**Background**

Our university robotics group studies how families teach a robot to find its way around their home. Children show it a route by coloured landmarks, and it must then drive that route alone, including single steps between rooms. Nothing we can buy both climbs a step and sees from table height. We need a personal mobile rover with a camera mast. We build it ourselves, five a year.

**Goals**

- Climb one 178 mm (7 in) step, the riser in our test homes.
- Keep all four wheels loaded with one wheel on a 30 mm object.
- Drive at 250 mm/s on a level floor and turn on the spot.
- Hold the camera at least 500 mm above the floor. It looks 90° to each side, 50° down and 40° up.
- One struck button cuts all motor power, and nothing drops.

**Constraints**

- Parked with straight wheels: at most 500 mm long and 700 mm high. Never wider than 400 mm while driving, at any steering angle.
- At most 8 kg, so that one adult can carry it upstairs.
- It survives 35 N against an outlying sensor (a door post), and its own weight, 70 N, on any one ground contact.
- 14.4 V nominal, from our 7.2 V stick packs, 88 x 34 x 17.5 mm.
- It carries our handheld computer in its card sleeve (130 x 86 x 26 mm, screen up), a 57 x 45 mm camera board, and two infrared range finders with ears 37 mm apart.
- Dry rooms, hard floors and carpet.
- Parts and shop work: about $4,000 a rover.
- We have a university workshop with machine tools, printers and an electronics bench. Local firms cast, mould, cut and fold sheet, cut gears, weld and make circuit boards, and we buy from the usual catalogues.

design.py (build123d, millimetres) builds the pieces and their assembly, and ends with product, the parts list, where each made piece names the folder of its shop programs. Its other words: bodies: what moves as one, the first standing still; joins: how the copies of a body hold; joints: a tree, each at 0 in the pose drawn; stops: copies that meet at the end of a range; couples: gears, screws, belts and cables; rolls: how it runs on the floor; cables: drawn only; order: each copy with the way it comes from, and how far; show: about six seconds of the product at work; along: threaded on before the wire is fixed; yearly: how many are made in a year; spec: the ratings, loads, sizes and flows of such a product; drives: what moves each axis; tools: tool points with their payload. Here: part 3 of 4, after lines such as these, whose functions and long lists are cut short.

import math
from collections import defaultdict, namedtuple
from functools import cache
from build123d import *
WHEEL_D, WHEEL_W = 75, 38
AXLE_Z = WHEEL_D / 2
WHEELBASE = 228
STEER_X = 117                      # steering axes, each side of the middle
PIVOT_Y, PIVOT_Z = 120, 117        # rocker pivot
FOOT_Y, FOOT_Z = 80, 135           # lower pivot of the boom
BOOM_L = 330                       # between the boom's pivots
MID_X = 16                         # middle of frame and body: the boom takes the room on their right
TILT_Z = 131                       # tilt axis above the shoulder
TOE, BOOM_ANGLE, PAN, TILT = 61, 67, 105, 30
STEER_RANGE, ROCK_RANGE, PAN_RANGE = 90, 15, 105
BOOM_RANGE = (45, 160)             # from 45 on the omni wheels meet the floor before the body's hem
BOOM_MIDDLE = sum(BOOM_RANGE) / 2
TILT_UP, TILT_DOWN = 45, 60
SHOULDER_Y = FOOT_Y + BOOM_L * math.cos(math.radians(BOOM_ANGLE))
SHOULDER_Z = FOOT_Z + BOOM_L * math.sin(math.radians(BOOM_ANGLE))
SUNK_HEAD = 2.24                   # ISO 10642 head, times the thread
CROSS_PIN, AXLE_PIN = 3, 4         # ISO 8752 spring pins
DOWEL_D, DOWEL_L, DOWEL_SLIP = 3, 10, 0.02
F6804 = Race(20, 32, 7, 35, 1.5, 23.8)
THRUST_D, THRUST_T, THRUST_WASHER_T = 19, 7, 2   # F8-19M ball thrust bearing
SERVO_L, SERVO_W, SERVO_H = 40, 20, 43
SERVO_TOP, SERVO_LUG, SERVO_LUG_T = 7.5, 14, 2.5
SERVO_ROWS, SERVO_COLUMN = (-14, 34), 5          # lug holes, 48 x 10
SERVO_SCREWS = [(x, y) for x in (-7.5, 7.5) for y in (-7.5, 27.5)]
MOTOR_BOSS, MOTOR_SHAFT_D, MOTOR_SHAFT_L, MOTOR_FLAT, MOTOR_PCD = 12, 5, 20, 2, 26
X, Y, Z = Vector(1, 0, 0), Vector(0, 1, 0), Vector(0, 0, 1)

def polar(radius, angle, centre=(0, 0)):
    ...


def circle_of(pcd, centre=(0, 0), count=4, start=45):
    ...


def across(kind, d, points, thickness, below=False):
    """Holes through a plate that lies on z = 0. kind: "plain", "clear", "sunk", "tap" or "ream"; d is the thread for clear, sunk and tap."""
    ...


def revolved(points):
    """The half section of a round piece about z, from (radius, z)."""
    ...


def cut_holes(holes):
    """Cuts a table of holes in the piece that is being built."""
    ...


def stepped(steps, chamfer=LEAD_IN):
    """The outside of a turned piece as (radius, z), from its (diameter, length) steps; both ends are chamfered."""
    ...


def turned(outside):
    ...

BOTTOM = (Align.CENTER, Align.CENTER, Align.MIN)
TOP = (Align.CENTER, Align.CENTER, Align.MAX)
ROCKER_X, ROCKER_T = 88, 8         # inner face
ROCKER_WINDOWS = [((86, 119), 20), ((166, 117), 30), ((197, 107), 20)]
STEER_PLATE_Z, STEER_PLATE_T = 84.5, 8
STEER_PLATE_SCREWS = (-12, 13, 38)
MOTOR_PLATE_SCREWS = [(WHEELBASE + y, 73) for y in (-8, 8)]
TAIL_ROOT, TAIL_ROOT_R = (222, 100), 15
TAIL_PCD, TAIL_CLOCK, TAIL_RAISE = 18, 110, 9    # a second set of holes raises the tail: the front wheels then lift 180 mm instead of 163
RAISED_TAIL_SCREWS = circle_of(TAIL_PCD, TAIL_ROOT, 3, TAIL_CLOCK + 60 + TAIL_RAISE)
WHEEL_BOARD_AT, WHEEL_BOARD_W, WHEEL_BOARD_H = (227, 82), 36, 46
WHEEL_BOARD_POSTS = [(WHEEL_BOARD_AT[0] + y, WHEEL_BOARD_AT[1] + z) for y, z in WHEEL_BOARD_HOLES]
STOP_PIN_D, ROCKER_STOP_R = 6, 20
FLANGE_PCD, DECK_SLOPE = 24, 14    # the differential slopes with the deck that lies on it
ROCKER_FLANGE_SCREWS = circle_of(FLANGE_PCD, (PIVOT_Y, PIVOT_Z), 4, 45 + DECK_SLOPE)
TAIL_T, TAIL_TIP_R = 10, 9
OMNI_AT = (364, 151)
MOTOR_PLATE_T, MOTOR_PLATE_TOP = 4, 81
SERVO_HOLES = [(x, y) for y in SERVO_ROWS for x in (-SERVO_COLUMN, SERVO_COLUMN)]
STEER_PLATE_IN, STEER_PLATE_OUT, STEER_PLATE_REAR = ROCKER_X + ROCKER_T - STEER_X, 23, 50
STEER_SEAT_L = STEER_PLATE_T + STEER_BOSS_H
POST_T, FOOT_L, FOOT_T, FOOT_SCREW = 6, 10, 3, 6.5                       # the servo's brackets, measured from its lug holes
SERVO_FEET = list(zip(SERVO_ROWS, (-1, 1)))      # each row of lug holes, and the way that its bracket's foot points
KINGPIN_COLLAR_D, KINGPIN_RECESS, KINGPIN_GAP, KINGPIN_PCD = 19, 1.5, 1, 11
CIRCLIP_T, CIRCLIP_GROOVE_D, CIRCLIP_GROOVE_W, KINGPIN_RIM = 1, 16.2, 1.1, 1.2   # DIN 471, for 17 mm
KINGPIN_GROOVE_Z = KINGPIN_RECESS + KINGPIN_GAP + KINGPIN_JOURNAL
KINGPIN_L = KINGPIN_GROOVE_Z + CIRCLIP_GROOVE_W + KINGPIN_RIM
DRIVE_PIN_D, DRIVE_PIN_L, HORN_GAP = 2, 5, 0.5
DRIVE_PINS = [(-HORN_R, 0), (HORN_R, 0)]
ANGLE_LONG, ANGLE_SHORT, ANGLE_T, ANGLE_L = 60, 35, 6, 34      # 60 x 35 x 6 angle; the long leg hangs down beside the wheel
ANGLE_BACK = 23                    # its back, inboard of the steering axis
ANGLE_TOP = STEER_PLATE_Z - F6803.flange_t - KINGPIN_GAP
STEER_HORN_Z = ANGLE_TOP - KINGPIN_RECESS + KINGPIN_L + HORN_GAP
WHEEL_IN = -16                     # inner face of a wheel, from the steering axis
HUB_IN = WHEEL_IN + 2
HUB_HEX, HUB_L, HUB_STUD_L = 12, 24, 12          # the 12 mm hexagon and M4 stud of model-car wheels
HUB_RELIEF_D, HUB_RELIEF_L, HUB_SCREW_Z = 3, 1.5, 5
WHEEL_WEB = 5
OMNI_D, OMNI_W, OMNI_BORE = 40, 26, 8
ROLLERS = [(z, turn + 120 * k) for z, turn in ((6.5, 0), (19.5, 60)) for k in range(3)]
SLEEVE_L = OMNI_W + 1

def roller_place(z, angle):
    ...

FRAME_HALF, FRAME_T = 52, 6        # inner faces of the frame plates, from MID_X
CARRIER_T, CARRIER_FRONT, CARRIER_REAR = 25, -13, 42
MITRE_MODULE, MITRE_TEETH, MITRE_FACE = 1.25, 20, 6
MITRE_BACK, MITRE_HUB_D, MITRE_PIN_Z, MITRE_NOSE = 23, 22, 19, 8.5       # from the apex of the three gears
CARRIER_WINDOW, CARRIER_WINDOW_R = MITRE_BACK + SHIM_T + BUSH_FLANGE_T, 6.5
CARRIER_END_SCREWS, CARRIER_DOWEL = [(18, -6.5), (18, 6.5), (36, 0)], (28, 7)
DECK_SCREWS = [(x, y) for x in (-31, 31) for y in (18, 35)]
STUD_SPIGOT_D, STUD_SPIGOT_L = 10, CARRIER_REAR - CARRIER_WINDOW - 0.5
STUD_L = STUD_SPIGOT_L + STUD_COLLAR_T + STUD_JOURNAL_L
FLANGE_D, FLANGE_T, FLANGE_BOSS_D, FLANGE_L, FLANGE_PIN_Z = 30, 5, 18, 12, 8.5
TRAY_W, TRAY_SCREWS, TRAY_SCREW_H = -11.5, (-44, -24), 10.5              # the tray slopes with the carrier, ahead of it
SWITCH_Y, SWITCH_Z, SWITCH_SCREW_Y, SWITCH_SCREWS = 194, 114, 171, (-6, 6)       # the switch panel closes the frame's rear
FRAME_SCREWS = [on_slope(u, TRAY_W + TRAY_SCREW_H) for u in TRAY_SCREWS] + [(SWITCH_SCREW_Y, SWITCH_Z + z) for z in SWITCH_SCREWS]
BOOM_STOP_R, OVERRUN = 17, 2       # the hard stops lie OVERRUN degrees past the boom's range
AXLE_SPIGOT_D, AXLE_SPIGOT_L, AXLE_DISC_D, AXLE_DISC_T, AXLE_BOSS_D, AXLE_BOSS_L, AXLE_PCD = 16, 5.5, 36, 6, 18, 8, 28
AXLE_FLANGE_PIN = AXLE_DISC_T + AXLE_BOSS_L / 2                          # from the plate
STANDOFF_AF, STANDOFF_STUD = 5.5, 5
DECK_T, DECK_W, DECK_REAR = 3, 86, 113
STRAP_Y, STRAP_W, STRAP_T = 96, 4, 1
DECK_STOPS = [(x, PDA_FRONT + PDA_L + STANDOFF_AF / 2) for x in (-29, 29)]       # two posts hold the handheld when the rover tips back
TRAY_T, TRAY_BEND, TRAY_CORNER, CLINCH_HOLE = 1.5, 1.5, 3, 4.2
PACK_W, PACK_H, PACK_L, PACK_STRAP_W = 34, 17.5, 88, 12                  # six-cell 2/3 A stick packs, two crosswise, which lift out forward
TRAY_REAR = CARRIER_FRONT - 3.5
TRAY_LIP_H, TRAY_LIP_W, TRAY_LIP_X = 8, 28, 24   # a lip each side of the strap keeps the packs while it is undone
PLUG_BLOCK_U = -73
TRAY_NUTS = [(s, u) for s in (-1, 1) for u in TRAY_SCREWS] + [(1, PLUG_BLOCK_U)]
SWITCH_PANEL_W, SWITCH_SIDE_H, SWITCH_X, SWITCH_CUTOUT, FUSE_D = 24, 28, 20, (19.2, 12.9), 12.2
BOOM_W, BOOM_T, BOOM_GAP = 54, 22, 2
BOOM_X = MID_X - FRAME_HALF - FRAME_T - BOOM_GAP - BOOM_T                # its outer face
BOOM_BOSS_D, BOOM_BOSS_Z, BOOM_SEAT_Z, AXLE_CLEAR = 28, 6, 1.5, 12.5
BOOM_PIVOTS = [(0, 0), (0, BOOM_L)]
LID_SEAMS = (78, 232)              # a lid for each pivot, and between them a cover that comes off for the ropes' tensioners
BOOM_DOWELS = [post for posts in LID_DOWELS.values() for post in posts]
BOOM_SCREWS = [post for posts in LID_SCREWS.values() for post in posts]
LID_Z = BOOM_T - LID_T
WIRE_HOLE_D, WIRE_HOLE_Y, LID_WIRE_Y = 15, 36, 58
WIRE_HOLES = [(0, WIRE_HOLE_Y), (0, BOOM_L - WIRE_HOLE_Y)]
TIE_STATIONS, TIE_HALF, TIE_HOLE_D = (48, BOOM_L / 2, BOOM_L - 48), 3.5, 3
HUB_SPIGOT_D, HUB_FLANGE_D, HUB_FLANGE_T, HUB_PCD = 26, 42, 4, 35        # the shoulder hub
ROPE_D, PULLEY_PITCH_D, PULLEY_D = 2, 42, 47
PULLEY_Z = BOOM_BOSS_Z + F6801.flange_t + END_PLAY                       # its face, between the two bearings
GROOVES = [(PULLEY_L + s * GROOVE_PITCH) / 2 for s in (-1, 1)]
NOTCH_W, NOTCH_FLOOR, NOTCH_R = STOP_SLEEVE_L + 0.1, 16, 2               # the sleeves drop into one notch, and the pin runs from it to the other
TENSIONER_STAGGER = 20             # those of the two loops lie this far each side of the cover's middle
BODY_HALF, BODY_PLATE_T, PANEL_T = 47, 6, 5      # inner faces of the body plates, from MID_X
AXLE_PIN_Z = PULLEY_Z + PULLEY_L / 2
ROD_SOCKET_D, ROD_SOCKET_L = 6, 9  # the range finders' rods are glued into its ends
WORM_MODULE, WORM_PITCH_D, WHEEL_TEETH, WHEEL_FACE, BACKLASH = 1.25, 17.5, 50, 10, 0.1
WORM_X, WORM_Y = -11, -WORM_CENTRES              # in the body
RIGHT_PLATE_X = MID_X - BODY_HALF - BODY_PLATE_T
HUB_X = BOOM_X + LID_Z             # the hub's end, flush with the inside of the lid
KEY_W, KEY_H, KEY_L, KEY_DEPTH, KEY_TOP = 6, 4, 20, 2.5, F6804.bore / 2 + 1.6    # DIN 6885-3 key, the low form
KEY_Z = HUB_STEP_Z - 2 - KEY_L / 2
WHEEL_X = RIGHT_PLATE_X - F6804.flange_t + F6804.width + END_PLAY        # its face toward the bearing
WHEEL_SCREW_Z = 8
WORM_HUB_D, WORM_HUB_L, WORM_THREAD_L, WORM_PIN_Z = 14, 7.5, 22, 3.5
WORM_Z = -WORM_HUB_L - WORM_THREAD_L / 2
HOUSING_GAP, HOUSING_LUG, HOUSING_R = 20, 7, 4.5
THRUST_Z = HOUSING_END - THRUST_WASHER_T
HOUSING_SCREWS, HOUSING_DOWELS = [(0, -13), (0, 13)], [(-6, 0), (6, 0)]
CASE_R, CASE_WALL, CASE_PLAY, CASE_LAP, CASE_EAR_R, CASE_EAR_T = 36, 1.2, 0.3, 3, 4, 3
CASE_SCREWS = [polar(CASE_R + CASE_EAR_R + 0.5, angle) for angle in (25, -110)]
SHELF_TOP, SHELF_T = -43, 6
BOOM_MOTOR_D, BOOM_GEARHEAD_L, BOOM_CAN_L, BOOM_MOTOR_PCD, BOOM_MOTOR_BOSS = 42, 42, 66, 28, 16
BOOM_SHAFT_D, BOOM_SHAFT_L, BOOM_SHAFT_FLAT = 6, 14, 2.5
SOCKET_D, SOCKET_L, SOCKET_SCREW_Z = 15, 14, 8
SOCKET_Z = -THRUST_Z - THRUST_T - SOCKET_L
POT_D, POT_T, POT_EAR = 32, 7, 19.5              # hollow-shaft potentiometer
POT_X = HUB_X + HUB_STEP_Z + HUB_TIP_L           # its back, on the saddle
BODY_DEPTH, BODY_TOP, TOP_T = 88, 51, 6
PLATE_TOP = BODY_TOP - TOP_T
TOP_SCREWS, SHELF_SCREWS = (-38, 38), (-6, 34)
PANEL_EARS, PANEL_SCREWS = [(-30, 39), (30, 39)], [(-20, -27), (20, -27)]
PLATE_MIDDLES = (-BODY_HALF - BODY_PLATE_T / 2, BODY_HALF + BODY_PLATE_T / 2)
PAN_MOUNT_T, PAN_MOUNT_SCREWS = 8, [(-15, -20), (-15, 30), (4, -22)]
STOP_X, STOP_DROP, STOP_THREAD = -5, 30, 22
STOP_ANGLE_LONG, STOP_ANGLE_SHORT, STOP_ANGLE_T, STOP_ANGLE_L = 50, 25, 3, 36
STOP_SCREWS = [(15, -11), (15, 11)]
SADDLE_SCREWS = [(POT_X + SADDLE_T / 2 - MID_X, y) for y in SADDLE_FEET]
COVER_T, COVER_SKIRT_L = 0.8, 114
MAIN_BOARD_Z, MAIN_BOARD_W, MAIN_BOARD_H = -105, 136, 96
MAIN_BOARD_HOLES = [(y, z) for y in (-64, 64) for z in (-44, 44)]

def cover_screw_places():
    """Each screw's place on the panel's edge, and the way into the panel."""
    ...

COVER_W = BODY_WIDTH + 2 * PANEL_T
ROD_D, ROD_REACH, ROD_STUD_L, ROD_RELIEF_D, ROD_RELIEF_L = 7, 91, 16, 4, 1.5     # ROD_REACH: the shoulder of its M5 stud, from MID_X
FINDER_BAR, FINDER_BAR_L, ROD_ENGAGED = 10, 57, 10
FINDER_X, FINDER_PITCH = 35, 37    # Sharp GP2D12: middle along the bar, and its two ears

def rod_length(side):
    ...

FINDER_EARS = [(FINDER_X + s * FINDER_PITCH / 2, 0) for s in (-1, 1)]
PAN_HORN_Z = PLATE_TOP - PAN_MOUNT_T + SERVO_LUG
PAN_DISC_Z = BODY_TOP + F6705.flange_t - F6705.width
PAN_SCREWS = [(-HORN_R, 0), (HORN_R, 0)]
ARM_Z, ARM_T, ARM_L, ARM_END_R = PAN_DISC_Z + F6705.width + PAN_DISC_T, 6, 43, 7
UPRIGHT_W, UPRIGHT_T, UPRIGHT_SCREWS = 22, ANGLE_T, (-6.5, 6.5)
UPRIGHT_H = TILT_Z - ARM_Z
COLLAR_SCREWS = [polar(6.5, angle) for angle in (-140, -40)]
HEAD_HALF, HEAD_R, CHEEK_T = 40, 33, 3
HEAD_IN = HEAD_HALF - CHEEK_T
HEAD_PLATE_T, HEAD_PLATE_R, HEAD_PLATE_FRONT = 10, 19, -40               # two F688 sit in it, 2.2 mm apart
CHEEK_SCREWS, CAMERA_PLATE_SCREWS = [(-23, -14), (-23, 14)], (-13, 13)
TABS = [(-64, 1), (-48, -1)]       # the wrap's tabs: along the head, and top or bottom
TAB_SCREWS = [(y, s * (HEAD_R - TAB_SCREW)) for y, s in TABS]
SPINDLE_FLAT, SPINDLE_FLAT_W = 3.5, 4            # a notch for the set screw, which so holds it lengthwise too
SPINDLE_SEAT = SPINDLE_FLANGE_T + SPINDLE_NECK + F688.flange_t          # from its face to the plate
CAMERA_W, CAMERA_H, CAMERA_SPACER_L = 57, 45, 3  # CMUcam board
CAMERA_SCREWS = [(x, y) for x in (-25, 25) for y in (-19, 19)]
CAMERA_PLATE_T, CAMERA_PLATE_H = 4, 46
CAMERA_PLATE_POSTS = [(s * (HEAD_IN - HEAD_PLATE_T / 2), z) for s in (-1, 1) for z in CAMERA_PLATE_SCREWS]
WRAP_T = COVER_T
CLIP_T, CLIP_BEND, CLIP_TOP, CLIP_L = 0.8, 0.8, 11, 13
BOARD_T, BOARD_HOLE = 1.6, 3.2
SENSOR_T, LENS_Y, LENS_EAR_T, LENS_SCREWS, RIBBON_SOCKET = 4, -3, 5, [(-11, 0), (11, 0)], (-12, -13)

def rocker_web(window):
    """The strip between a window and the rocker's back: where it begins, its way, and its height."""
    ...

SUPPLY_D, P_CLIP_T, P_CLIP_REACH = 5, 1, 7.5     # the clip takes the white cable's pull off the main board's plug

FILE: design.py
@cache
def make_plug_block():
    # Its four ways and their keyed plugs are drawn as one block
    with BuildPart() as block:
        Box(28, 16, 8, align=BOTTOM)
        with Locations((0, 0, 8)):
            Box(28, 0.6, 1, mode=Mode.SUBTRACT)
            Cylinder(3.2, 6, mode=Mode.SUBTRACT)
        cut_holes(across("clear", 3, [(0, 0)], 8))
    return block.part


def snap_arms(half, wide):
    """Two sprung arms on the unit that is being built, with barbs behind the panel."""
    back = -TRAY_T - 0.05
    for s in (-1, 1):
        add(Solid.make_box(3.4, wide + 1, 9).translate((s * half - 1.7, -wide / 2 - 0.5, -9)), mode=Mode.SUBTRACT)
        with BuildSketch(Plane.XZ) as arm:
            Polygon(*[(s * x, z) for x, z in ((half - 0.8, -10), (half, -10), (half, -5), (half + 0.6, back), (half - 0.8, back))][::s], align=None)
        extrude(arm.sketch, wide / 2, both=True)


@cache
def make_rocker_switch():
    with BuildPart() as switch:
        Box(19, 12.7, 11, align=TOP)
        snap_arms(9.5, 5)
        Box(21, 15, 2, align=BOTTOM)
        with BuildSketch(Plane.XZ):
            Polygon((-8.3, 2), (8.3, 2), (8.3, 5), (0, 3.2), (-8.3, 2.6), align=None)
        extrude(amount=5, both=True)
        with Locations((-3.5, 0, -11), (3.5, 0, -11)):
            Box(0.8, 4.8, 6, align=TOP)
    return switch.part


STOP_THREAD_L, STOP_BODY_L, STOP_TAB_X, STOP_TAB_L, STOP_NUT_T = 12, 34, 4, 7, 3


@cache
def make_stop_button():
    """Its bezel lies on z = 0."""
    with BuildPart() as button:
        revolve(turned([(10, -STOP_BODY_L), (10, -STOP_THREAD_L), (STOP_THREAD / 2, -STOP_THREAD_L), (STOP_THREAD / 2, 0), (14, 0), (14, 4), (10, 4), (10, 11), (19, 11), (19, 21)]))
        fillet(button.edges().sort_by(Axis.Z)[-1], 7)
        with Locations((-STOP_TAB_X, 0, -STOP_BODY_L), (STOP_TAB_X, 0, -STOP_BODY_L)):
            Box(0.8, 6.3, STOP_TAB_L, align=TOP)
    return button.part


@cache
def make_stop_nut():
    with BuildPart() as nut:
        with BuildSketch():
            RegularPolygon(13, 6, major_radius=False)
            Circle(STOP_THREAD / 2, mode=Mode.SUBTRACT)
        extrude(amount=STOP_NUT_T)
    return nut.part


@cache
def make_fuse_holder():
    with BuildPart() as holder:
        revolve(turned([(2, -21), (2, -17), (6, -17), (6, 0), (7.5, 0), (7.5, 2), (5.5, 2), (5.5, 7), (5, 7.5)]))
        snap_arms(5.9, 2.5)
    return holder.part


# ---------------------------------------------------------------- fasteners, with the face that bears on z = 0
HEADS = {"ISO4762": {2: (3.8, 2), 3: (5.5, 3), 4: (7, 4), 5: (8.5, 5)}, "ISO7380": {3: (5.7, 1.65), 4: (7.6, 2.2), 5: (9.5, 2.75), 6: (10.5, 3.3)}, "ISO7045": {2: (4, 1.6)}}
KEYS = {"ISO4762": {2: 1.5, 3: 2.5, 4: 3, 5: 4}, "ISO7380": {3: 2, 4: 2.5, 5: 3, 6: 4}, "ISO10642": {3: 2, 4: 2.5}, "ISO4026": {3: 1.5, 4: 2}}
WASHERS = {5: (5.3, 10, 1), 6: (6.4, 12, 1.6)}
SPRING_WASHER = (4.3, 9, 1)        # DIN 6796, pressed flat
NUTS = {2: (4, 1.6), 4: (7, 3.2), 5: (8, 4.7), 8: (13, 6.8)}
LOCK_NUT_H = {4: 5, 5: 6.2, 8: 9.2}


@cache
def make_screw(standard, m, length):
    r, tip = m / 2, [(m / 2 - 0.12 * m, -length), (m / 2, 0.12 * m - length)]
    with BuildPart() as screw:
        if standard == "ISO4026":
            top = 0
            revolve(turned([*tip, (r, 0)]))
        elif standard == "ISO10642":
            top = 0
            revolve(turned([*tip, (r, r - SUNK_HEAD * r), (SUNK_HEAD * r, 0)]))
        else:
            d, top = HEADS[standard][m]
            revolve(turned([*tip, (r, 0), (d / 2, 0), (d / 2, top)]))
            fillet(screw.edges().sort_by(Axis.Z)[-1], {"ISO4762": 0.1 * m, "ISO7380": 0.85 * top, "ISO7045": 0.55 * top}[standard])
        with BuildSketch(Plane.XY.offset(top)):
            if standard == "ISO7045":
                Rectangle(2, 0.5)
                Rectangle(0.5, 2)
            else:
                RegularPolygon(KEYS[standard][m] / 2, 6, major_radius=False)
        extrude(amount=-0.4 * m, mode=Mode.SUBTRACT)
    return screw.part


@cache
def make_nut(m, locking=False):
    flats, high = NUTS[m]
    with BuildPart() as nut:
        with BuildSketch():
            RegularPolygon(flats / 2, 6, major_radius=False)
        extrude(amount=high)
        if locking:
            revolve(turned([(flats / 2 - 0.2, high), (flats / 2 - 0.2, high + 1), (flats / 2 - 0.7, LOCK_NUT_H[m])]))
        Cylinder(m / 2, 10, align=BOTTOM, mode=Mode.SUBTRACT)
    return nut.part


@cache
def make_clinch_nut():
    with BuildPart() as nut:
        revolve(revolved([(1.5, -0.9), (CLINCH_HOLE / 2, -0.9), (CLINCH_HOLE / 2, 0), (3.15, 0), (3.15, 1.5), (1.5, 1.5)]))
    return nut.part


@cache
def make_standoff(long, stud):
    with BuildPart() as standoff:
        with BuildSketch():
            RegularPolygon(STANDOFF_AF / 2, 6, major_radius=False)
        extrude(amount=long)
        if stud:
            Cylinder(1.5, STANDOFF_STUD, align=TOP)
        with Locations((0, 0, long)):
            Cylinder(1.5, 4.5 if stud else long, align=TOP, mode=Mode.SUBTRACT)
    return standoff.part


@cache
def make_dowel(d, long):
    with BuildPart() as dowel:
        revolve(turned(stepped([(d, long)], 0.1 * d)))
    return dowel.part


@cache
def make_spring_pin(d, long):
    with BuildPart() as pin:
        revolve(turned(stepped([(d, long)])))
        Cylinder(0.3 * d, long, align=BOTTOM, mode=Mode.SUBTRACT)
    return pin.part


@cache
def make_circlip():
    eyes = [polar(10.3, angle) for angle in (-14, 14)]
    with BuildPart() as clip:
        with BuildSketch():
            with Locations((-0.4, 0)):
                Circle(10)
            with Locations(*eyes):
                Circle(1.9)
                Circle(0.85, mode=Mode.SUBTRACT)
            Circle(CIRCLIP_GROOVE_D / 2, mode=Mode.SUBTRACT)
            Rectangle(15, 1.5, align=(Align.MIN, Align.CENTER), mode=Mode.SUBTRACT)
        extrude(amount=CIRCLIP_T)
    return clip.part


@cache
def make_key():
    with BuildPart() as key:
        with BuildSketch():
            SlotOverall(KEY_L - 0.1, KEY_W)
        extrude(amount=KEY_H)
    return key.part


# ================================================================ where each copy lies, what it moves with, and when it goes in
places, bodies, joins, joints, couples, drives = defaultdict(list), defaultdict(list), [], [], [], []
SIDES = {-1: "right", 1: "left"}
WORLD = Location()
SCREW_NAMES = {"cap": ("Cap screw", "ISO4762"), "button": ("Button screw", "ISO7380"), "sunk": ("Countersunk screw", "ISO10642"),
               "pan": ("Pan screw", "ISO7045"), "set": ("Set screw", "ISO4026")}
fasteners = {}


def spot(frame, origin, z_dir=Z, x_dir=None):
    """A place within a frame, with its z (and x) pointing that way."""
    return frame * Location(Plane(Vector(origin), x_dir=x_dir, z_dir=z_dir))


def upright_at(frame, x):
    """For plates that are drawn in y and z, with their underside at x."""
    return spot(frame, (x, 0, 0), X, Y)


def point(frame, at=(0, 0, 0)):
    return [round(v, 3) for v in (frame * Pos(*at)).position]


def heading(frame, way=Z):
    return [round(b - a, 5) for a, b in zip(frame.position, (frame * Pos(*way)).position)]


def fit(name, body, at):
    places[name].append(at)
    bodies[body].append(f"{name}-{len(places[name])}")
    return bodies[body][-1]


def hinge(name, on, moves, frame, at=(0, 0, 0), axis=Z, **more):
    joints.append({"name": name, "type": "hinge", "on": on, "moves": moves, "at": point(frame, at), "axis": heading(frame, axis), **more})


class Bench:
    """A run of assembly steps; a named one is built aside and goes in as a whole."""

    def __init__(self, name=None):
        self.name, self.steps = name, []

    def step(self, copies, frame, way=Z, travel=60, then=None):
        if then is None:
            self.steps.append({"put": copies, "from": heading(frame, way), "travel": travel})
        else:
            self.steps.append({"put": copies, "path": [heading(frame, way * travel), heading(frame, then)]})

    def start(self, name, body, at):
        self.steps.append({"put": [fit(name, body, at)]})
        return bodies[body][-1]

    def put(self, name, body, at, way=Z, travel=60, then=None):
        copy = fit(name, body, at)
        self.step([copy], at, way, travel, then)
        return copy

    def pressed(self, name, body, at, into, way=Z, travel=40):
        joins.append([self.put(name, body, at, way, travel), into, "press"])

    def laid(self, name, body, at, how):
        self.steps.append({"put": [fit(name, body, at)], "in_place": how})
        return bodies[body][-1]

    def take(self, other, frame, way, travel=200, then=None):
        self.steps.append({"group": other.name, "steps": other.steps})
        self.step(["@" + other.name], frame, way, travel, then)

    def screws(self, kind, m, length, body, frame, points, way=Z, locked=False):
        title, standard = SCREW_NAMES[kind]
        fasteners[name := f"{title} M{m}x{length}" + ", thread lock" * locked] = {"bought": f"{standard} M{m}x{length}", "finish": "blackened steel" if kind == "set" else "zinc steel"}
        copies = [fit(name, body, spot(frame, p, way)) for p in points]
        self.step(copies, frame, way, length + 8)
        return copies

    def bearing(self, size, at, housing, outer_body, inner_body, travel=30, then=None):
        """A flanged bearing, pressed into its housing from the side of its flange."""
        outer, inner = fit(f"Bearing {size} outer ring", outer_body, at), fit(f"Bearing {size} inner ring", inner_body, at)
        joins.append([outer, housing, "press"])
        self.step([outer, inner], at, Z, travel, then)
        return inner

    def cross_pin(self, body, hub_at, z, long, hub, way=Y, d=CROSS_PIN):
        fasteners[name := f"Spring pin {d}x{long}"] = {"bought": f"spring pin ISO 8752 {d}x{long}", "material": "spring steel", "finish": "blackened steel"}
        self.pressed(name, body, spot(hub_at, Vector(0, 0, z) - way * long / 2, way), hub)

    def dowel(self, d, long, body, at, into, way=Z):
        hardened = {"bought": f"hardened dowel pin ISO 8734 {d}x{long}", "material": "bearing steel 100Cr6", "finish": "steel"}
        fasteners[name := f"Dowel {d}x{long}"] = hardened if d == STOP_PIN_D else {"bought": f"ISO2338 {d}x{long}"}
        self.pressed(name, body, at, into, way)

    def servo(self, at, horn_at, case_body, horn_body, way, travel=60):
        case, horn = fit("Servo", case_body, at), fit("Servo horn", horn_body, horn_at)
        screws = [fit("Servo case screw", case_body, spot(at, (x, y, 1 - SERVO_H), -Z)) for x, y in SERVO_SCREWS]
        self.step([case, horn, *screws], at, way, travel)
        return [case, horn]


def at_height(points, z):
    return [(x, y, z) for x, y in points]


SERVO_RATING = {"rated": 0.54, "peak": 0.75, "speed": 300}
motors, steering, corner_frames = {}, {}, {}


def wheel_drive(bench, corner, face_x, plate_t, carrier, name):
    """Gearmotor, hub, wheel and tyre. The corner has x outward, and face_x is the motor's face in it."""
    face, wheel = spot(corner, (face_x, 0, AXLE_Z), X, Z), name + " wheel"
    unit = [fit(part, carrier, face) for part in ("Wheel gearhead", "Wheel motor", "Wheel encoder")] + [fit("Wheel motor shaft", wheel, face)]
    bench.step(unit, face, -Z)
    bench.screws("button", 3, plate_t + 4, carrier, face, at_height(circle_of(MOTOR_PCD), plate_t))
    hub, rim = spot(corner, (HUB_IN, 0, AXLE_Z), X, Y), spot(corner, (WHEEL_IN, 0, AXLE_Z), X, Z)
    bench.put("Wheel hub", wheel, hub)
    bench.screws("set", 4, 4, wheel, hub, [(0, MOTOR_FLAT + 4, HUB_SCREW_Z)], Y, locked=True)
    shod = [fit("Wheel", wheel, rim), fit("Tyre", wheel, rim)]
    bench.step(shod, rim)
    bench.put("Lock nut M4", wheel, hub * Pos(Z=HUB_L + WHEEL_WEB), Z, 20)
    hinge(wheel, carrier, wheel, rim, (0, 0, WHEEL_W / 2))
    drives.append({"joint": wheel, "by": [unit[0], unit[3]], "rated": 0.7, "peak": 1.3, "speed": 480})
    motors[name] = face
    return [wheel, shod[1]]


rolling = []
BOARD_STANDOFFS = (6, 10)
wheel_boards = {}

def build_rocker(side):
    hand, out = SIDES[side], X * side
    rocker, knuckle, omni = hand + " rocker", hand + " knuckle", hand + " omni wheel"
    bench, inner, outer = Bench(rocker), side * ROCKER_X, side * (ROCKER_X + ROCKER_T)
    on_face = lambda x, points: [(x, y, z) for y, z in points]
    plate = bench.start("Rocker", rocker, upright_at(WORLD, min(inner, outer)))
    if side > 0:
        bench.dowel(STOP_PIN_D, 26, rocker, spot(WORLD, (outer, PIVOT_Y, PIVOT_Z + ROCKER_STOP_R), -X), plate, -Z)

    # rear wheel
    rear = Pos(side * STEER_X, WHEELBASE, 0) * Rot(Z=90 - 90 * side)
    seat = spot(rear, (STEER_PLATE_IN, 0, AXLE_Z), X, Y)
    bench.put("Rear motor plate", rocker, seat)
    bench.screws("sunk", 4, 12, rocker, WORLD, on_face(outer + side * MOTOR_PLATE_T, MOTOR_PLATE_SCREWS), out)
    rolling.append(wheel_drive(bench, rear, STEER_PLATE_IN, MOTOR_PLATE_T, rocker, hand + " rear"))

    # steering and front wheel
    front = Pos(side * STEER_X, 0, 0)
    corner_frames[side] = corner = front * Rot(Z=90 - 90 * side - side * TOE)
    deck = bench.put(hand.capitalize() + " steering plate", rocker, front * Pos(Z=STEER_PLATE_Z), out)
    bench.screws("cap", 4, 16, rocker, WORLD, [(inner, y, STEER_PLATE_Z + STEER_PLATE_T / 2) for y in STEER_PLATE_SCREWS], -out)
    for z, way in ((STEER_PLATE_Z, -Z), (STEER_PLATE_Z + STEER_SEAT_L, Z)):
        bench.bearing("F6803", spot(front, (0, 0, z), way), deck, rocker, knuckle)
    hanger, foot = Bench(hand + " front drive"), corner * Pos(Z=ANGLE_TOP - KINGPIN_RECESS)
    hanger.start("Steering bracket", knuckle, spot(corner, (-ANGLE_BACK, 0, ANGLE_TOP), -Z, X))
    kingpin = hanger.put("Kingpin", knuckle, foot)
    hanger.screws("sunk", 3, 10, knuckle, corner, at_height(circle_of(KINGPIN_PCD), ANGLE_TOP - ANGLE_T), -Z, locked=True)
    for x, y in DRIVE_PINS:
        hanger.dowel(DRIVE_PIN_D, DRIVE_PIN_L, knuckle, foot * Pos(x, y, KINGPIN_L - DRIVE_PIN_L / 2), kingpin)
    wheel_drive(hanger, corner, -ANGLE_BACK, ANGLE_T, knuckle, hand + " front")
    bench.take(hanger, WORLD, -Z, 100)
    joins.append([bench.put("Circlip 17", knuckle, foot * Pos(Z=KINGPIN_GROOVE_Z) * Rot(Z=90), Z, 20), kingpin, "snap"])
    for row, way in SERVO_FEET:
        stand = spot(front, (0, row, STEER_PLATE_Z + STEER_PLATE_T), Z, X * way)
        bench.put("Servo bracket", rocker, stand, Y, 30)
        bench.screws("cap", 3, 8, rocker, stand, [(x, FOOT_SCREW, FOOT_T) for x in (-SERVO_COLUMN, SERVO_COLUMN)])
    steering[side] = spot(front, (0, 0, STEER_HORN_Z), -Z, -X)
    servo = bench.servo(steering[side], spot(corner, (0, 0, STEER_HORN_Z), -Z, X), rocker, knuckle, -Z)
    bench.screws("cap", 3, 8, rocker, steering[side], at_height(SERVO_HOLES, -SERVO_LUG - SERVO_LUG_T), -Z)
    hinge(hand + " steering", rocker, knuckle, front, (0, 0, STEER_PLATE_Z), -Z * side, range=[-STEER_RANGE - TOE, STEER_RANGE - TOE])
    drives.append({"joint": hand + " steering", "by": servo, **SERVO_RATING})

    # tail
    tail_face = outer + side * TAIL_T
    raised = Pos(0, *TAIL_ROOT) * Rot(X=TAIL_RAISE) * Pos(0, -TAIL_ROOT[0], -TAIL_ROOT[1])       # in the second set of holes, for the full step
    bench.put("Tail arm", rocker, upright_at(raised, min(outer, tail_face)), Z * side)
    bench.step([fit("Spring washer M4", rocker, spot(WORLD, p, out)) for p in on_face(tail_face, RAISED_TAIL_SCREWS)], WORLD, out, 25)
    bench.screws("cap", 4, 16, rocker, WORLD, on_face(tail_face + side * SPRING_WASHER[2], RAISED_TAIL_SCREWS), out)
    axle = spot(raised, (tail_face, *OMNI_AT), out, Y)
    washer_t = WASHERS[5][2]
    bench.put("Washer M5", rocker, axle)
    bench.put("Omni sleeve", rocker, axle * Pos(Z=washer_t))
    hub = axle * Pos(Z=washer_t + (SLEEVE_L - OMNI_W) / 2)
    unit = [fit("Omni frame", omni, hub)]
    hinge(omni, rocker, omni, hub, (0, 0, OMNI_W / 2))
    for k, roller in enumerate(ROLLERS, 1):
        unit.append(fit("Omni roller", f"{hand} roller {k}", hub * roller_place(*roller)))
        hinge(f"{hand} roller {k}", omni, f"{hand} roller {k}", hub * roller_place(*roller))
    bench.step(unit, axle)
    bench.put("Washer M5", rocker, axle * Pos(Z=washer_t + SLEEVE_L))
    bench.screws("cap", 5, 50, rocker, axle, [(0, 0, 2 * washer_t + SLEEVE_L)])
    bench.put("Washer M5", rocker, spot(axle, (0, 0, -TAIL_T), -Z), Z, 25)
    bench.put("Lock nut M5", rocker, spot(axle, (0, 0, -TAIL_T - washer_t), -Z), Z, 25)

    # the two wheel boards of this side, one inboard of the other
    level = inner
    for wheel, long in zip(("rear", "front"), BOARD_STANDOFFS):
        bench.step([fit(f"Standoff M3x{long}", rocker, spot(WORLD, p, -out)) for p in on_face(level, WHEEL_BOARD_POSTS)], WORLD, -out, 25)
        wheel_boards[side, wheel] = spot(WORLD, (level - side * long, *WHEEL_BOARD_AT), -out, -Y * side)
        bench.put("Wheel board", rocker, wheel_boards[side, wheel], Z, 25)
        level -= side * (long + BOARD_T)
    bench.screws("button", 3, 5, rocker, WORLD, on_face(level, WHEEL_BOARD_POSTS), -out)
    for name, window in zip(("Front rocker tie", "Rear rocker tie"), ROCKER_WINDOWS[1:]):
        at, up, _ = rocker_web(window)
        joins.append([bench.laid(name, rocker, spot(WORLD, (inner, at.X, at.Y), out.cross(Vector(0, up.X, up.Y)), out), "tied"), plate, "tie"])
    return bench


# ---------------------------------------------------------------- centre frame and differential
shop = Bench()
SLOPE = Pos(MID_X, PIVOT_Y, PIVOT_Z) * Rot(X=DECK_SLOPE)
TRAY, SWITCH_PANEL = SLOPE * Pos(Z=TRAY_W), spot(WORLD, (MID_X, SWITCH_Y, SWITCH_Z), -Y, X)
carrier = shop.start("Differential carrier", "frame", SLOPE)
for side, hand in SIDES.items():
    joins.append([shop.put("Pivot bush", "frame", spot(SLOPE, (side * CARRIER_WINDOW, 0, 0), -X * side, Y), Z, 10, -X * 40), carrier, "press"])
    shop.bearing("F6900", spot(SLOPE, (side * FRAME_HALF, 0, 0), X * side), carrier, "frame", hand + " rocker")
    shop.dowel(DOWEL_D, DOWEL_L, "frame", spot(SLOPE, (side * (FRAME_HALF - DOWEL_L / 2), *CARRIER_DOWEL), X * side), carrier)
stud = spot(SLOPE, (0, CARRIER_WINDOW + STUD_SPIGOT_L, 0), -Y, X)
shop.put("Idler stud", "frame", stud)            # its journal and the three gears are greased
shop.put("Washer M6", "frame", spot(SLOPE, (0, CARRIER_REAR, 0), Y))
shop.screws("button", 6, 10, "frame", SLOPE, [(0, CARRIER_REAR + WASHERS[6][2], 0)], Y, locked=True)
idler = shop.put("Mitre gear", "idler", spot(SLOPE, (0, 0, 0), Y, X) * Rot(Z=180 / MITRE_TEETH), -Z)
shop.put("Large washer M4", "frame", stud * Pos(Z=STUD_L))
shop.screws("button", 4, 8, "frame", stud, [(0, 0, STUD_L + 1)], locked=True)
hinge("idler", "frame", "idler", SLOPE, (0, (MITRE_BACK + MITRE_NOSE) / 2, 0), Y)

AXLE_CLOCK = Vector(0, *polar(1, BOOM_MIDDLE))   # the axles' pins and the ropes' sleeves lie along the boom at the middle of its range
FOOT_FLANGE = spot(WORLD, (MID_X - FRAME_HALF - AXLE_SPIGOT_L, FOOT_Y, FOOT_Z), X, AXLE_CLOCK)
side_gears, frame_plates = {}, {}
for side, hand in SIDES.items():
    bench, outer = Bench(hand + " frame side"), MID_X + side * (FRAME_HALF + FRAME_T)
    frame_plates[side] = bench.start(hand.capitalize() + " frame plate", "frame", upright_at(WORLD, min(outer, outer - side * FRAME_T)))
    if side < 0:
        bench.dowel(STOP_PIN_D, 10, "frame", spot(WORLD, (outer + 5.5, FOOT_Y, FOOT_Z - BOOM_STOP_R), -X), frame_plates[side])
        foot_flange = bench.put("Axle flange", "frame", FOOT_FLANGE)
        bench.screws("sunk", 4, 12, "frame", FOOT_FLANGE, at_height(circle_of(AXLE_PCD), AXLE_SPIGOT_L - FRAME_T), -Z, locked=True)
    shop.take(bench, WORLD, X * side, 60)
    shop.screws("sunk", 4, 12, "frame", SLOPE, [(side * (FRAME_HALF + FRAME_T), y, z) for y, z in CARRIER_END_SCREWS], X * side)
for side, hand in SIDES.items():
    rocker, gear = hand + " rocker", spot(SLOPE, (0, 0, 0), X * side, Y * side)
    side_gears[side] = shop.put("Mitre gear", rocker, gear, -X * side)
    shop.put("Shim 10x13x1", rocker, gear * Pos(Z=MITRE_BACK), -X * side)          # slips in behind the gear, and sits loose on the half shaft
    shop.put(hand.capitalize() + " half shaft", rocker, gear * Pos(Z=MITRE_NOSE), Z, 120)
    shop.cross_pin(rocker, gear, MITRE_PIN_Z, MITRE_HUB_D, side_gears[side])
    flange = spot(SLOPE, (side * ROCKER_X - MID_X, 0, 0), -X * side, -Y * side)
    shop.cross_pin(rocker, flange, FLANGE_PIN_Z, 18, shop.put("Shaft flange", rocker, flange, -Z))

bench = Bench("tray")
tray = bench.start("Battery tray", "frame", TRAY)
for side, u in TRAY_NUTS:
    bench.pressed("Clinch nut M3", "frame", spot(TRAY, (side * (FRAME_HALF - TRAY_T), u, TRAY_SCREW_H), -X * side), tray)
PLUG_BLOCK = spot(TRAY, (FRAME_HALF, PLUG_BLOCK_U, TRAY_SCREW_H), X, Y)
bench.put("Plug block", "frame", PLUG_BLOCK)
bench.screws("button", 3, 8, "frame", PLUG_BLOCK, [(0, 0, 5)])
shop.take(bench, TRAY, -Y, 80)
bench = Bench("switches")
panel = bench.start("Switch panel", "frame", SWITCH_PANEL)
for side in SIDES:
    for y in SWITCH_SCREWS:
        bench.pressed("Clinch nut M3", "frame", spot(SWITCH_PANEL, (side * (FRAME_HALF - TRAY_T), y, SWITCH_Y - SWITCH_SCREW_Y), -X * side), panel)
for name, x in (("Main switch", -SWITCH_X), ("Fuse holder", SWITCH_X)):
    joins.append([bench.put(name, "frame", spot(SWITCH_PANEL, (x, 0, 0), -Z, X)), panel, "snap"])
shop.take(bench, WORLD, Y, 60)
for side in SIDES:
    shop.screws("sunk", 3, 10, "frame", WORLD, [(MID_X + side * (FRAME_HALF + FRAME_T), y, z) for y, z in FRAME_SCREWS], X * side)
DECK = SLOPE * Pos(Z=CARRIER_T / 2)
deck = shop.put("Deck", "frame", DECK)
shop.screws("sunk", 3, 8, "frame", DECK, at_height(DECK_SCREWS, DECK_T))
PDA = DECK * Pos(Z=DECK_T)
shop.step([fit("Standoff M3x10", "frame", PDA * Pos(x, y)) for x, y in DECK_STOPS], PDA, Z, 25)
handheld = [fit(name, "frame", PDA) for name in ("Card sleeve", "Handheld", "Handheld screen")]
shop.step(handheld, PDA)
tie = shop.laid("Handheld tie", "frame", DECK * Pos(Y=STRAP_Y), "tied")
joins += [[tie, deck, "tie"], [tie, handheld[0], "tie"]]
PACKS = [spot(TRAY, (0, TRAY_REAR - (k + 0.5) * PACK_W, TRAY_T + PACK_H / 2), Z, -Y) for k in range(2)]
packs = [shop.put("Battery pack", "frame", at, Z, TRAY_LIP_H - 1, X * 100) for at in PACKS]
strap = shop.laid("Pack strap", "frame", spot(TRAY, (0, TRAY_REAR - PACK_W, 0), Z, Y), "tied")
joins += [[strap, other, "tie"] for other in (tray, *packs)]

# ---------------------------------------------------------------- boom
BOOM = spot(WORLD, (BOOM_X, FOOT_Y, FOOT_Z), X, Vector(0, *polar(1, BOOM_ANGLE - 90)))
BODY = Pos(0, SHOULDER_Y, SHOULDER_Z)
HUB = BOOM * Pos(0, BOOM_L, LID_Z)
mast = Bench("boom")
beam = mast.start("Boom beam", "boom", BOOM)
for x, y in WIRE_HOLES:
    mast.put("Floor grommet", "boom", BOOM * Pos(x, y), -Z, 20)
for x, y in BOOM_DOWELS:
    mast.dowel(DOWEL_D, DOWEL_L, "boom", BOOM * Pos(x, y, BOOM_T - DOWEL_L), beam)
pulleys, anchors = [], []
for (x, y), body, axle, at in zip(BOOM_PIVOTS, ("frame", "body"), ("Foot axle", "Shoulder axle"),
                                  (spot(WORLD, (BOOM_X, FOOT_Y, FOOT_Z), X, -AXLE_CLOCK), spot(BODY, (BOOM_X, 0, 0), X, AXLE_CLOCK))):
    mast.bearing("F6801", BOOM * Pos(x, y, BOOM_BOSS_Z), beam, "boom", body)
    bench = Bench(axle.lower())
    bench.start(axle, body, at)
    pulleys.append(bench.put("Pulley", body, at * Pos(Z=PULLEY_Z), -Z))
    bench.cross_pin(body, at, AXLE_PIN_Z, 2 * NOTCH_FLOOR, pulleys[-1], X, AXLE_PIN)
    anchors += [(fit("Rope sleeve", body, at * Pos(Z=PULLEY_Z + z)), pulleys[-1]) for z in GROOVES]
    mast.take(bench, BOOM, Z, 40)
# A loop is two lengths, each with a sleeve swaged on at its middle, joined by two tensioners; these travel 42 mm under the cover.
ropes = []
for z, stagger in zip(GROOVES, (-TENSIONER_STAGGER, TENSIONER_STAGGER)):
    loop = BOOM * Pos(Z=PULLEY_Z + z)
    ropes.append(mast.laid("Boom rope", "boom", loop, "threaded"))
    tensioners = [fit("Rope tensioner", "boom", spot(loop, (side * PULLEY_PITCH_D / 2, sum(LID_SEAMS) / 2 + stagger, 0), Y, X)) for side in SIDES]
    mast.steps[-1]["put"] += tensioners
    joins += [[tensioner, ropes[-1], "crimp"] for tensioner in tensioners]
mast.steps.append({"put": [sleeve for sleeve, _ in anchors], "in_place": "threaded"})
joins += [[sleeve, pulley, "glue"] for sleeve, pulley in anchors]        # bedded in retaining compound; the notch's walls take the pull
for y in TIE_STATIONS:
    joins.append([mast.laid("Harness tie", "boom", BOOM * Pos(Y=y), "tied"), beam, "tie"])
LID = BOOM * Pos(Z=LID_Z)
bench = Bench("foot lid")
bench.bearing("F6801", spot(LID, (0, 0, 0), -Z), bench.start("Foot lid", "boom", LID), "boom", "frame")
bench.put("Lid grommet", "boom", LID * Pos(Y=LID_WIRE_Y), Z, 20)
mast.take(bench, BOOM, Z, 160)
bench = Bench("shoulder lid")
bench.start("Shoulder lid", "boom", LID)
hub = bench.put("Shoulder hub", "boom", HUB)
bench.screws("sunk", 3, 6, "boom", HUB, at_height(circle_of(HUB_PCD), 0), -Z, locked=True)
bench.bearing("F6801", spot(HUB, (0, 0, 0), -Z), hub, "boom", "body")
mast.take(bench, BOOM, Z, 160)
mast.put("Boom cover", "boom", LID)
mast.screws("sunk", 3, 8, "boom", BOOM, at_height(BOOM_SCREWS, BOOM_T))
shop.take(mast, WORLD, -X, 180)
shop.cross_pin("frame", FOOT_FLANGE, AXLE_SPIGOT_L + AXLE_FLANGE_PIN, AXLE_BOSS_D, foot_flange, X, AXLE_PIN)
# The boom travels at 50 to 120 degrees, and at 64 to 116 while the camera guides the rover.
# It leans further only with the front wheels on a step: to 155 or 160 while the rear wheels climb
# the riser, and back to 120 as they come over its edge. On a level floor the rover would tip forward past 140.
hinge("boom", "frame", "boom", BOOM, (0, 0, BOOM_T / 2), range=[a - BOOM_ANGLE for a in BOOM_RANGE])
hinge("shoulder", "boom", "body", BOOM, (0, BOOM_L, BOOM_T / 2), range=[BOOM_ANGLE - a for a in BOOM_RANGE[::-1]])
couples.append({"follows": "shoulder", "drive": "boom", "ratio": -1, "between": pulleys[::-1], "belt": ropes[0], "planet": True})

# ---------------------------------------------------------------- rockers
for side, hand in SIDES.items():
    hinge(hand + " rocker", "frame", hand + " rocker", WORLD, (MID_X + side * FRAME_HALF, PIVOT_Y, PIVOT_Z), X, range=[-ROCK_RANGE, ROCK_RANGE],
          holds_by="load", lifted=True)
    shop.take(build_rocker(side), WORLD, X * side)
    shop.screws("button", 3, 12, hand + " rocker", WORLD, [(side * (ROCKER_X + ROCKER_T), y, z) for y, z in ROCKER_FLANGE_SCREWS], X * side, locked=True)
couples += [{"follows": "idler", "drive": "left rocker", "ratio": -1, "between": [idler, side_gears[1]]},
            {"follows": "right rocker", "drive": "idler", "ratio": 1, "between": [side_gears[-1], idler]}]

# ---------------------------------------------------------------- body
MIDDLE = BODY * Pos(X=MID_X)
RIGHT_PLATE, LEFT_PLATE = upright_at(BODY, RIGHT_PLATE_X), upright_at(MIDDLE, BODY_HALF)
WORM = BODY * Pos(WORM_X, WORM_Y, 0)
bench = Bench("right wall")
plate = bench.start("Right body plate", "body", RIGHT_PLATE)
bench.bearing("F6804", spot(RIGHT_PLATE, (0, 0, 0), -Z), plate, "body", "boom")
for y, z in HOUSING_DOWELS:
    bench.dowel(DOWEL_D, DOWEL_L, "body", RIGHT_PLATE * Pos(WORM_Y + y, z, 1), plate, -Z)
housing = bench.put("Worm housing", "body", spot(WORM, (0, 0, 0), -Y, X), X)
bench.screws("sunk", 4, 12, "body", RIGHT_PLATE, [(WORM_Y + y, z, 0) for y, z in HOUSING_SCREWS], -Z)
for s in (-1, 1):
    bench.bearing("F688", spot(WORM, (0, 0, s * HOUSING_GAP), -s * Z, X), housing, "body", "worm", 15, X * 40)
bench.put("Right panel", "body", RIGHT_PLATE * Pos(Z=-PANEL_T), -Z)
bench.screws("cap", 3, 10, "body", RIGHT_PLATE, at_height(PANEL_EARS, -PANEL_T), -Z)
bench.screws("sunk", 3, 10, "body", RIGHT_PLATE, at_height(PANEL_SCREWS, -PANEL_T), -Z)
shop.take(bench, WORLD, X, 160)

shop.pressed("Key", "boom", spot(HUB, (F6804.bore / 2 - KEY_DEPTH, 0, KEY_Z), X, Z), hub)
WORM_WHEEL = HUB * Pos(Z=WHEEL_X - HUB_X)
worm_wheel = shop.put("Worm wheel", "boom", WORM_WHEEL, Z, 130)
shop.screws("set", 4, 4, "boom", WORM_WHEEL, [(F6804.bore / 2 - KEY_DEPTH + KEY_H + 4, 0, WHEEL_SCREW_Z)], X, locked=True)
TOOTH_OFF = ((270 - BOOM_ANGLE) * WHEEL_TEETH / 360) % 1                 # of a pitch: the nearest tooth above the worm's middle
WORM_TURNED = WORM * Rot(Z=90 - 360 * TOOTH_OFF)
worm = fit("Worm", "worm", WORM_TURNED * Pos(Z=WORM_Z))
shop.step([worm], WORM, -Y)
shop.put("Worm spacer", "worm", WORM * Pos(Z=WORM_THREAD_L / 2), -Y)
socket = WORM_TURNED * Rot(Z=180) * Pos(Z=SOCKET_Z)
thrust_bearings = {}
for s in (-1, 1):
    seat = spot(WORM, (0, 0, s * THRUST_Z), s * Z)
    thrust_bearings[s] = [fit("Thrust bearing seat", "body", seat), fit("Thrust bearing runner", "worm", seat)]
bench = Bench("worm shaft")
bench.start("Worm shaft", "worm", socket)
bench.step(thrust_bearings[-1], WORM, Z, 90)
shop.take(bench, WORM, -Z, 100)
shop.cross_pin("worm", WORM_TURNED, WORM_Z + WORM_PIN_Z, WORM_HUB_D, worm, -Y)
shop.step(thrust_bearings[1], WORM, Z, 30)
shop.put("Lock nut M8", "worm", WORM_TURNED * Pos(Z=THRUST_Z + THRUST_T), Z, 30)
CASE = RIGHT_PLATE * Pos(Z=BODY_PLATE_T)
shop.put("Gear case", "body", CASE, Z, 120)      # packed with EP grease for bronze gears
shop.screws("button", 3, 8, "body", CASE, at_height(CASE_SCREWS, CASE_EAR_T))
hinge("worm", "body", "worm", WORM)
couples.append({"follows": "worm", "drive": "shoulder", "ratio": -WHEEL_TEETH, "between": [worm, worm_wheel]})

bench = Bench("boom sensor")
SADDLE = upright_at(BODY, POT_X)
POT = spot(SADDLE, (0, 0, 0), -Z, -X)
bench.start("Pot saddle", "body", SADDLE)
bench.step([fit("Potentiometer", "body", POT), fit("Potentiometer rotor", "boom", HUB * Pos(Z=POT_X - POT_T - HUB_X))], POT)
bench.screws("button", 3, 6, "body", POT, [(-POT_EAR, 0, 2), (POT_EAR, 0, 2)])
shop.take(bench, WORLD, X, 100)

bench = Bench("left wall")
SHOULDER_FLANGE = spot(MIDDLE, (BODY_HALF + AXLE_SPIGOT_L, 0, 0), -X, AXLE_CLOCK)
bench.start("Left body plate", "body", LEFT_PLATE)
flange = bench.put("Axle flange", "body", SHOULDER_FLANGE)
bench.screws("sunk", 4, 12, "body", SHOULDER_FLANGE, at_height(circle_of(AXLE_PCD), AXLE_SPIGOT_L - BODY_PLATE_T), -Z, locked=True)
shop.take(bench, WORLD, X, 60)
shop.cross_pin("body", SHOULDER_FLANGE, AXLE_SPIGOT_L + AXLE_FLANGE_PIN, AXLE_BOSS_D, flange, X, AXLE_PIN)

bench = Bench("shelf")
SHELF = MIDDLE * Pos(Z=SHELF_TOP - SHELF_T)
BOOM_MOTOR = WORM * Pos(Z=SHELF_TOP - SHELF_T)
bench.start("Shelf", "body", SHELF)
boom_motor = [fit("Boom gearhead", "body", BOOM_MOTOR), fit("Boom motor", "body", BOOM_MOTOR), fit("Boom motor shaft", "worm", socket * Pos(Z=SHELF_TOP - SHELF_T - SOCKET_Z) * Rot(Z=90))]
bench.step(boom_motor, WORLD, -Z)
bench.screws("button", 3, 12, "body", BOOM_MOTOR, at_height(circle_of(BOOM_MOTOR_PCD), SHELF_T))
shop.take(bench, WORLD, -Z, 20, -Y * 150)
shop.screws("button", 3, 12, "body", SHELF, at_height([(x, y) for x in PLATE_MIDDLES for y in SHELF_SCREWS] + SADDLE_SCREWS, 0), -Z)
shop.screws("set", 4, 5, "worm", socket, [(0, BOOM_SHAFT_FLAT + 5, SOCKET_SCREW_Z)], Y, locked=True)
# The motor turns the shoulder, and the ropes make that the boom's own turn. The greased worm is 30% efficient at worst, and the current limit sets the peak.
drives.append({"joint": "boom", "by": [boom_motor[0], boom_motor[2]], "rated": 10, "peak": 15, "speed": 15})
STOP_BRACKET = spot(BODY, (STOP_X, BODY_DEPTH / 2, SHELF_TOP - SHELF_T), -Z, -Y)
STOP = spot(STOP_BRACKET, (0, 0, STOP_DROP), -X, Z)
shop.put("Stop bracket", "body", STOP_BRACKET, -X)
shop.screws("button", 3, 8, "body", STOP_BRACKET, at_height(STOP_SCREWS, STOP_ANGLE_T))
shop.put("Stop button", "body", STOP)
shop.put("Stop button nut", "body", spot(STOP, (0, 0, -STOP_ANGLE_T), -Z, Y), Z, 42)

# ---------------------------------------------------------------- neck and head
NECK = MIDDLE * Rot(Z=PAN)
TILT_AXIS = NECK * Pos(Z=TILT_Z)
HEAD = TILT_AXIS * Rot(X=TILT)
PAN_SERVO = MIDDLE * Pos(Z=PAN_HORN_Z)
bench = Bench("top")
top_plate = bench.start("Top plate", "body", MIDDLE * Pos(Z=PLATE_TOP))
pan_race = bench.bearing("F6705", MIDDLE * Pos(Z=BODY_TOP), top_plate, "body", "neck")
bench.put("Pan servo mount", "body", MIDDLE * Pos(Z=PLATE_TOP - PAN_MOUNT_T), -Z)
bench.screws("button", 3, 12, "body", MIDDLE, at_height(PAN_MOUNT_SCREWS, PLATE_TOP - PAN_MOUNT_T), -Z)
drives.append({"joint": "pan", "by": bench.servo(PAN_SERVO, NECK * Pos(Z=PAN_HORN_Z) * Rot(Z=90), "body", "neck", -Z), **SERVO_RATING})
bench.screws("button", 3, 8, "body", PAN_SERVO, at_height(SERVO_HOLES, -SERVO_LUG - SERVO_LUG_T), -Z)
joins.append([bench.put("Pan disc", "neck", NECK * Pos(Z=PAN_DISC_Z)), pan_race, "glue"])
bench.put("Pan arm", "neck", NECK * Pos(Z=ARM_Z))
bench.screws("cap", 2, 12, "neck", NECK, at_height(PAN_SCREWS, ARM_Z + ARM_T))
UPRIGHT = upright_at(TILT_AXIS, -ARM_L - UPRIGHT_T)
bench.put("Neck upright", "neck", UPRIGHT, -Z)
bench.screws("cap", 3, 12, "neck", UPRIGHT, [(y, ARM_T / 2 - UPRIGHT_H, 0) for y in UPRIGHT_SCREWS], -Z)
shop.take(bench, WORLD, Z, 80)
shop.screws("cap", 3, 12, "body", MIDDLE, [(x, y, BODY_TOP) for x in PLATE_MIDDLES for y in TOP_SCREWS])
hinge("pan", "body", "neck", MIDDLE, (0, 0, BODY_TOP), range=[-PAN_RANGE - PAN, PAN_RANGE - PAN])

bench = Bench("head")
tilt_horn = (HEAD_PLATE_T + SPINDLE_SEAT + HORN_GAP - HEAD_IN, 0, 0)
TILT_SERVO = spot(HEAD, tilt_horn, -X, -Z)
plate = bench.start("Tilt plate", "head", upright_at(HEAD, -HEAD_IN))
TILT_HORN = spot(TILT_AXIS, tilt_horn, -X, Z)
for x, way in ((HEAD_PLATE_T - HEAD_IN, X), (-HEAD_IN, -X)):
    bench.bearing("F688", spot(HEAD, (x, 0, 0), way), plate, "head", "neck")
spindle = bench.put("Tilt spindle", "neck", TILT_HORN * Pos(Z=HORN_GAP), -Z)
for x, y in DRIVE_PINS:
    bench.dowel(DRIVE_PIN_D, DRIVE_PIN_L, "neck", TILT_HORN * Pos(x, y, -2), spindle, -Z)
for y in SERVO_ROWS:
    bench.put("Servo post", "head", TILT_SERVO * Pos(0, y, -SERVO_LUG), -Z)
drives.append({"joint": "tilt", "by": bench.servo(TILT_SERVO, TILT_HORN, "head", "neck", -Z), **SERVO_RATING})
bench.screws("cap", 3, 28, "head", TILT_SERVO, at_height(SERVO_HOLES, -SERVO_LUG - SERVO_LUG_T), -Z)
CAMERA_PLATE = spot(HEAD, (0, HEAD_PLATE_FRONT, 0), -Y, X)
bench.put("Camera plate", "head", CAMERA_PLATE)
bench.put("Head block", "head", upright_at(HEAD, HEAD_IN - HEAD_PLATE_T))
bench.screws("button", 3, 10, "head", CAMERA_PLATE, at_height(CAMERA_PLATE_POSTS, CAMERA_PLATE_T))
bench.step([fit("Spacer 3x3", "head", CAMERA_PLATE * Pos(x, y, CAMERA_PLATE_T)) for x, y in CAMERA_SCREWS], CAMERA_PLATE)
CAMERA = CAMERA_PLATE * Pos(Z=CAMERA_PLATE_T + CAMERA_SPACER_L)
LENS = CAMERA * Pos(0, LENS_Y, BOARD_T + SENSOR_T)
camera = Bench("camera")
camera.start("Camera board", "head", CAMERA)
camera.put("Camera lens", "head", LENS)
camera.screws("pan", 2, 10, "head", LENS, at_height(LENS_SCREWS, -BOARD_T - SENSOR_T), -Z)
bench.take(camera, CAMERA, Z, 60)
bench.screws("button", 3, 8, "head", CAMERA, at_height(CAMERA_SCREWS, BOARD_T))
wrap = bench.put("Head wrap", "head", HEAD, X, 100)
for side, hand in SIDES.items():
    outer = side * HEAD_HALF
    bench.put(hand.capitalize() + " cheek", "head", upright_at(HEAD, min(outer, side * HEAD_IN)), Z * side)
    bench.screws("button", 3, 8, "head", HEAD, [(outer, y, z) for y, z in CHEEK_SCREWS], X * side)
bench.put("Wrap clip", "head", spot(HEAD, (-HEAD_HALF - CLIP_T, TABS[0][0], HEAD_R + WRAP_T + CLIP_T), X, Z), -Z)
for side in SIDES:
    bench.screws("pan", 2, 8, "head", HEAD, [(side * HEAD_HALF - CLIP_T * (side < 0 < z), y, z) for y, z in TAB_SCREWS], X * side)
    bench.step([fit("Nut M2", "head", spot(HEAD, (side * (HEAD_IN - WRAP_T), y, z), -X * side, Y)) for y, z in TAB_SCREWS], HEAD, -X * side, 5, -Y * 40)
bench.put("Tilt collar", "neck", upright_at(TILT_AXIS, -ARM_L), -Z)
shop.take(bench, TILT_AXIS, X, 20, Z * 100)
shop.screws("pan", 2, 10, "neck", UPRIGHT, at_height(COLLAR_SCREWS, 0), -Z)
shop.screws("set", 3, 10, "neck", TILT_AXIS, [(-ARM_L - UPRIGHT_T / 2, 0, SPINDLE_FLAT + 10)], locked=True)
hinge("tilt", "neck", "head", TILT_AXIS, (HEAD_PLATE_T / 2 - HEAD_IN, 0, 0), X, range=[-TILT_UP - TILT, TILT_DOWN - TILT])

# ---------------------------------------------------------------- main board, cover and range finders
bench = Bench("left panel")
MAIN_STANDOFF = 12
LEFT_PANEL = LEFT_PLATE * Pos(Z=BODY_PLATE_T)
MAIN_BOARD = spot(LEFT_PANEL, (0, MAIN_BOARD_Z, -MAIN_STANDOFF), -Z, -X)
bench.start("Left panel", "body", LEFT_PANEL)
bench.step([fit("Standoff M3x12", "body", MAIN_BOARD * Pos(x, y, -MAIN_STANDOFF)) for x, y in MAIN_BOARD_HOLES], MAIN_BOARD)
bench.screws("button", 3, 10, "body", MAIN_BOARD, at_height(MAIN_BOARD_HOLES, -MAIN_STANDOFF - PANEL_T), -Z)
bench.put("Main board", "body", MAIN_BOARD)
CLIP_HOLE = max(MAIN_BOARD_HOLES, key=lambda hole: hole[0] - hole[1])    # the lower front one
P_CLIP = spot(MAIN_BOARD, (*CLIP_HOLE, BOARD_T), Z, Vector(polar(1, -135)))
bench.screws("button", 3, 6, "body", MAIN_BOARD, at_height([hole for hole in MAIN_BOARD_HOLES if hole != CLIP_HOLE], BOARD_T))
bench.put("P-clip", "body", P_CLIP)
bench.screws("button", 3, 8, "body", P_CLIP, [(0, 0, 2 * P_CLIP_T)])
shop.take(bench, WORLD, X, 80)
shop.screws("cap", 3, 10, "body", LEFT_PANEL, at_height(PANEL_EARS, PANEL_T))
shop.screws("sunk", 3, 10, "body", LEFT_PANEL, at_height(PANEL_SCREWS, PANEL_T))
COVER = upright_at(MIDDLE, 0)
shop.put("Chest cover", "body", COVER, -X)
for at, way in cover_screw_places():
    shop.screws("pan", 2, 6, "body", COVER, [at - way * COVER_T + Z * s * (COVER_W - PANEL_T) / 2 for s in SIDES], -way)

finders = {}

for side, hand in SIDES.items():
    shoulder = spot(MIDDLE, (side * ROD_REACH, 0, 0), X * side)
    joins.append([shop.put(hand.capitalize() + " sensor rod", "body", shoulder * Pos(Z=-ROD_SOCKET_L - rod_length(side)), Z, 30), "Shoulder axle-1", "glue"])
    shop.put("Nut M5", "body", shoulder * Pos(Z=ROD_STUD_L - ROD_ENGAGED - NUTS[5][1]), Z, 30)
    bar = spot(MIDDLE, (side * (ROD_REACH + ROD_STUD_L - ROD_ENGAGED), FINDER_BAR / 2, 0), -Y, X * side)
    shop.put("Sensor bracket", "body", bar, X, 30)
    finders[side] = spot(bar, (FINDER_X, 0, FINDER_BAR), Z, X * side)
    shop.step([fit(name, "body", finders[side]) for name in ("Range finder", "Range finder plug")], bar)
    shop.screws("button", 3, 8, "body", bar, at_height(FINDER_EARS, FINDER_BAR + 1.5))

joints.sort(key=lambda joint: ("frame", "boom", "body", "neck").index(joint["on"]) if joint["on"] in ("frame", "boom", "body", "neck") else 4 + ("rocker" not in joint["on"]))

# ================================================================ harness
# A way is a list of (body, place); a cable runs through them in a fair curve.
cables = []
RED, BLACK, YELLOW, BLUE, ORANGE = "#c8201a rubber", "black rubber", "#e8b818 rubber", "#3448a8 rubber", "#d8601c rubber"
CONDUIT_D = 14                     # split corrugated conduit, drawn smooth
BUS_D, LEAD_D, POWER_D, CORE_D = 3.4, 2, 2.4, 1.2
PLUG_TOP, PLUG_DEEP, XH_PITCH, XT30_PITCH = BOARD_T + 9, 3, 2.5, 5


def way(body, frame, *points):
    return [(body, (frame * Pos(*p)).position) for p in points]


def mirrored(body, side, *points):
    return way(body, WORLD, *[(side * x, y, z) for x, y, z in points])


def tangents(path):
    legs = [b - a for (_, a), (_, b) in zip(path, path[1:])]
    inner = [(a.normalized() * b.length + b.normalized() * a.length).normalized() for a, b in zip(legs, legs[1:])]
    end = lambda leg, other: leg.normalized() * 2 * leg.normalized().dot(other) - other
    return [end(legs[0], inner[0]), *inner, end(legs[-1], inner[-1])]


def strand(path, start, aside, above=0):
    """The way of one strand of a bundle; "aside" is measured toward start at the first point, and is carried along without twist."""
    shifted, side = [], Vector(start)
    for (body, at), ahead in zip(path, tangents(path)):
        side = (side - ahead * side.dot(ahead)).normalized()
        shifted.append((body, at + side * aside + ahead.cross(side) * above))
    return shifted


def cable(d, finish, path):
    cables.append({"d": d, "finish": finish, "through": [[body, [round(v, 2) for v in at], [round(v, 3) for v in ahead]] for (body, at), ahead in zip(path, tangents(path))]})


def cores(finishes, path, start):
    for k, finish in enumerate(finishes):
        cable(CORE_D, finish, strand(path, start, (k - (len(finishes) - 1) / 2) * CORE_D))
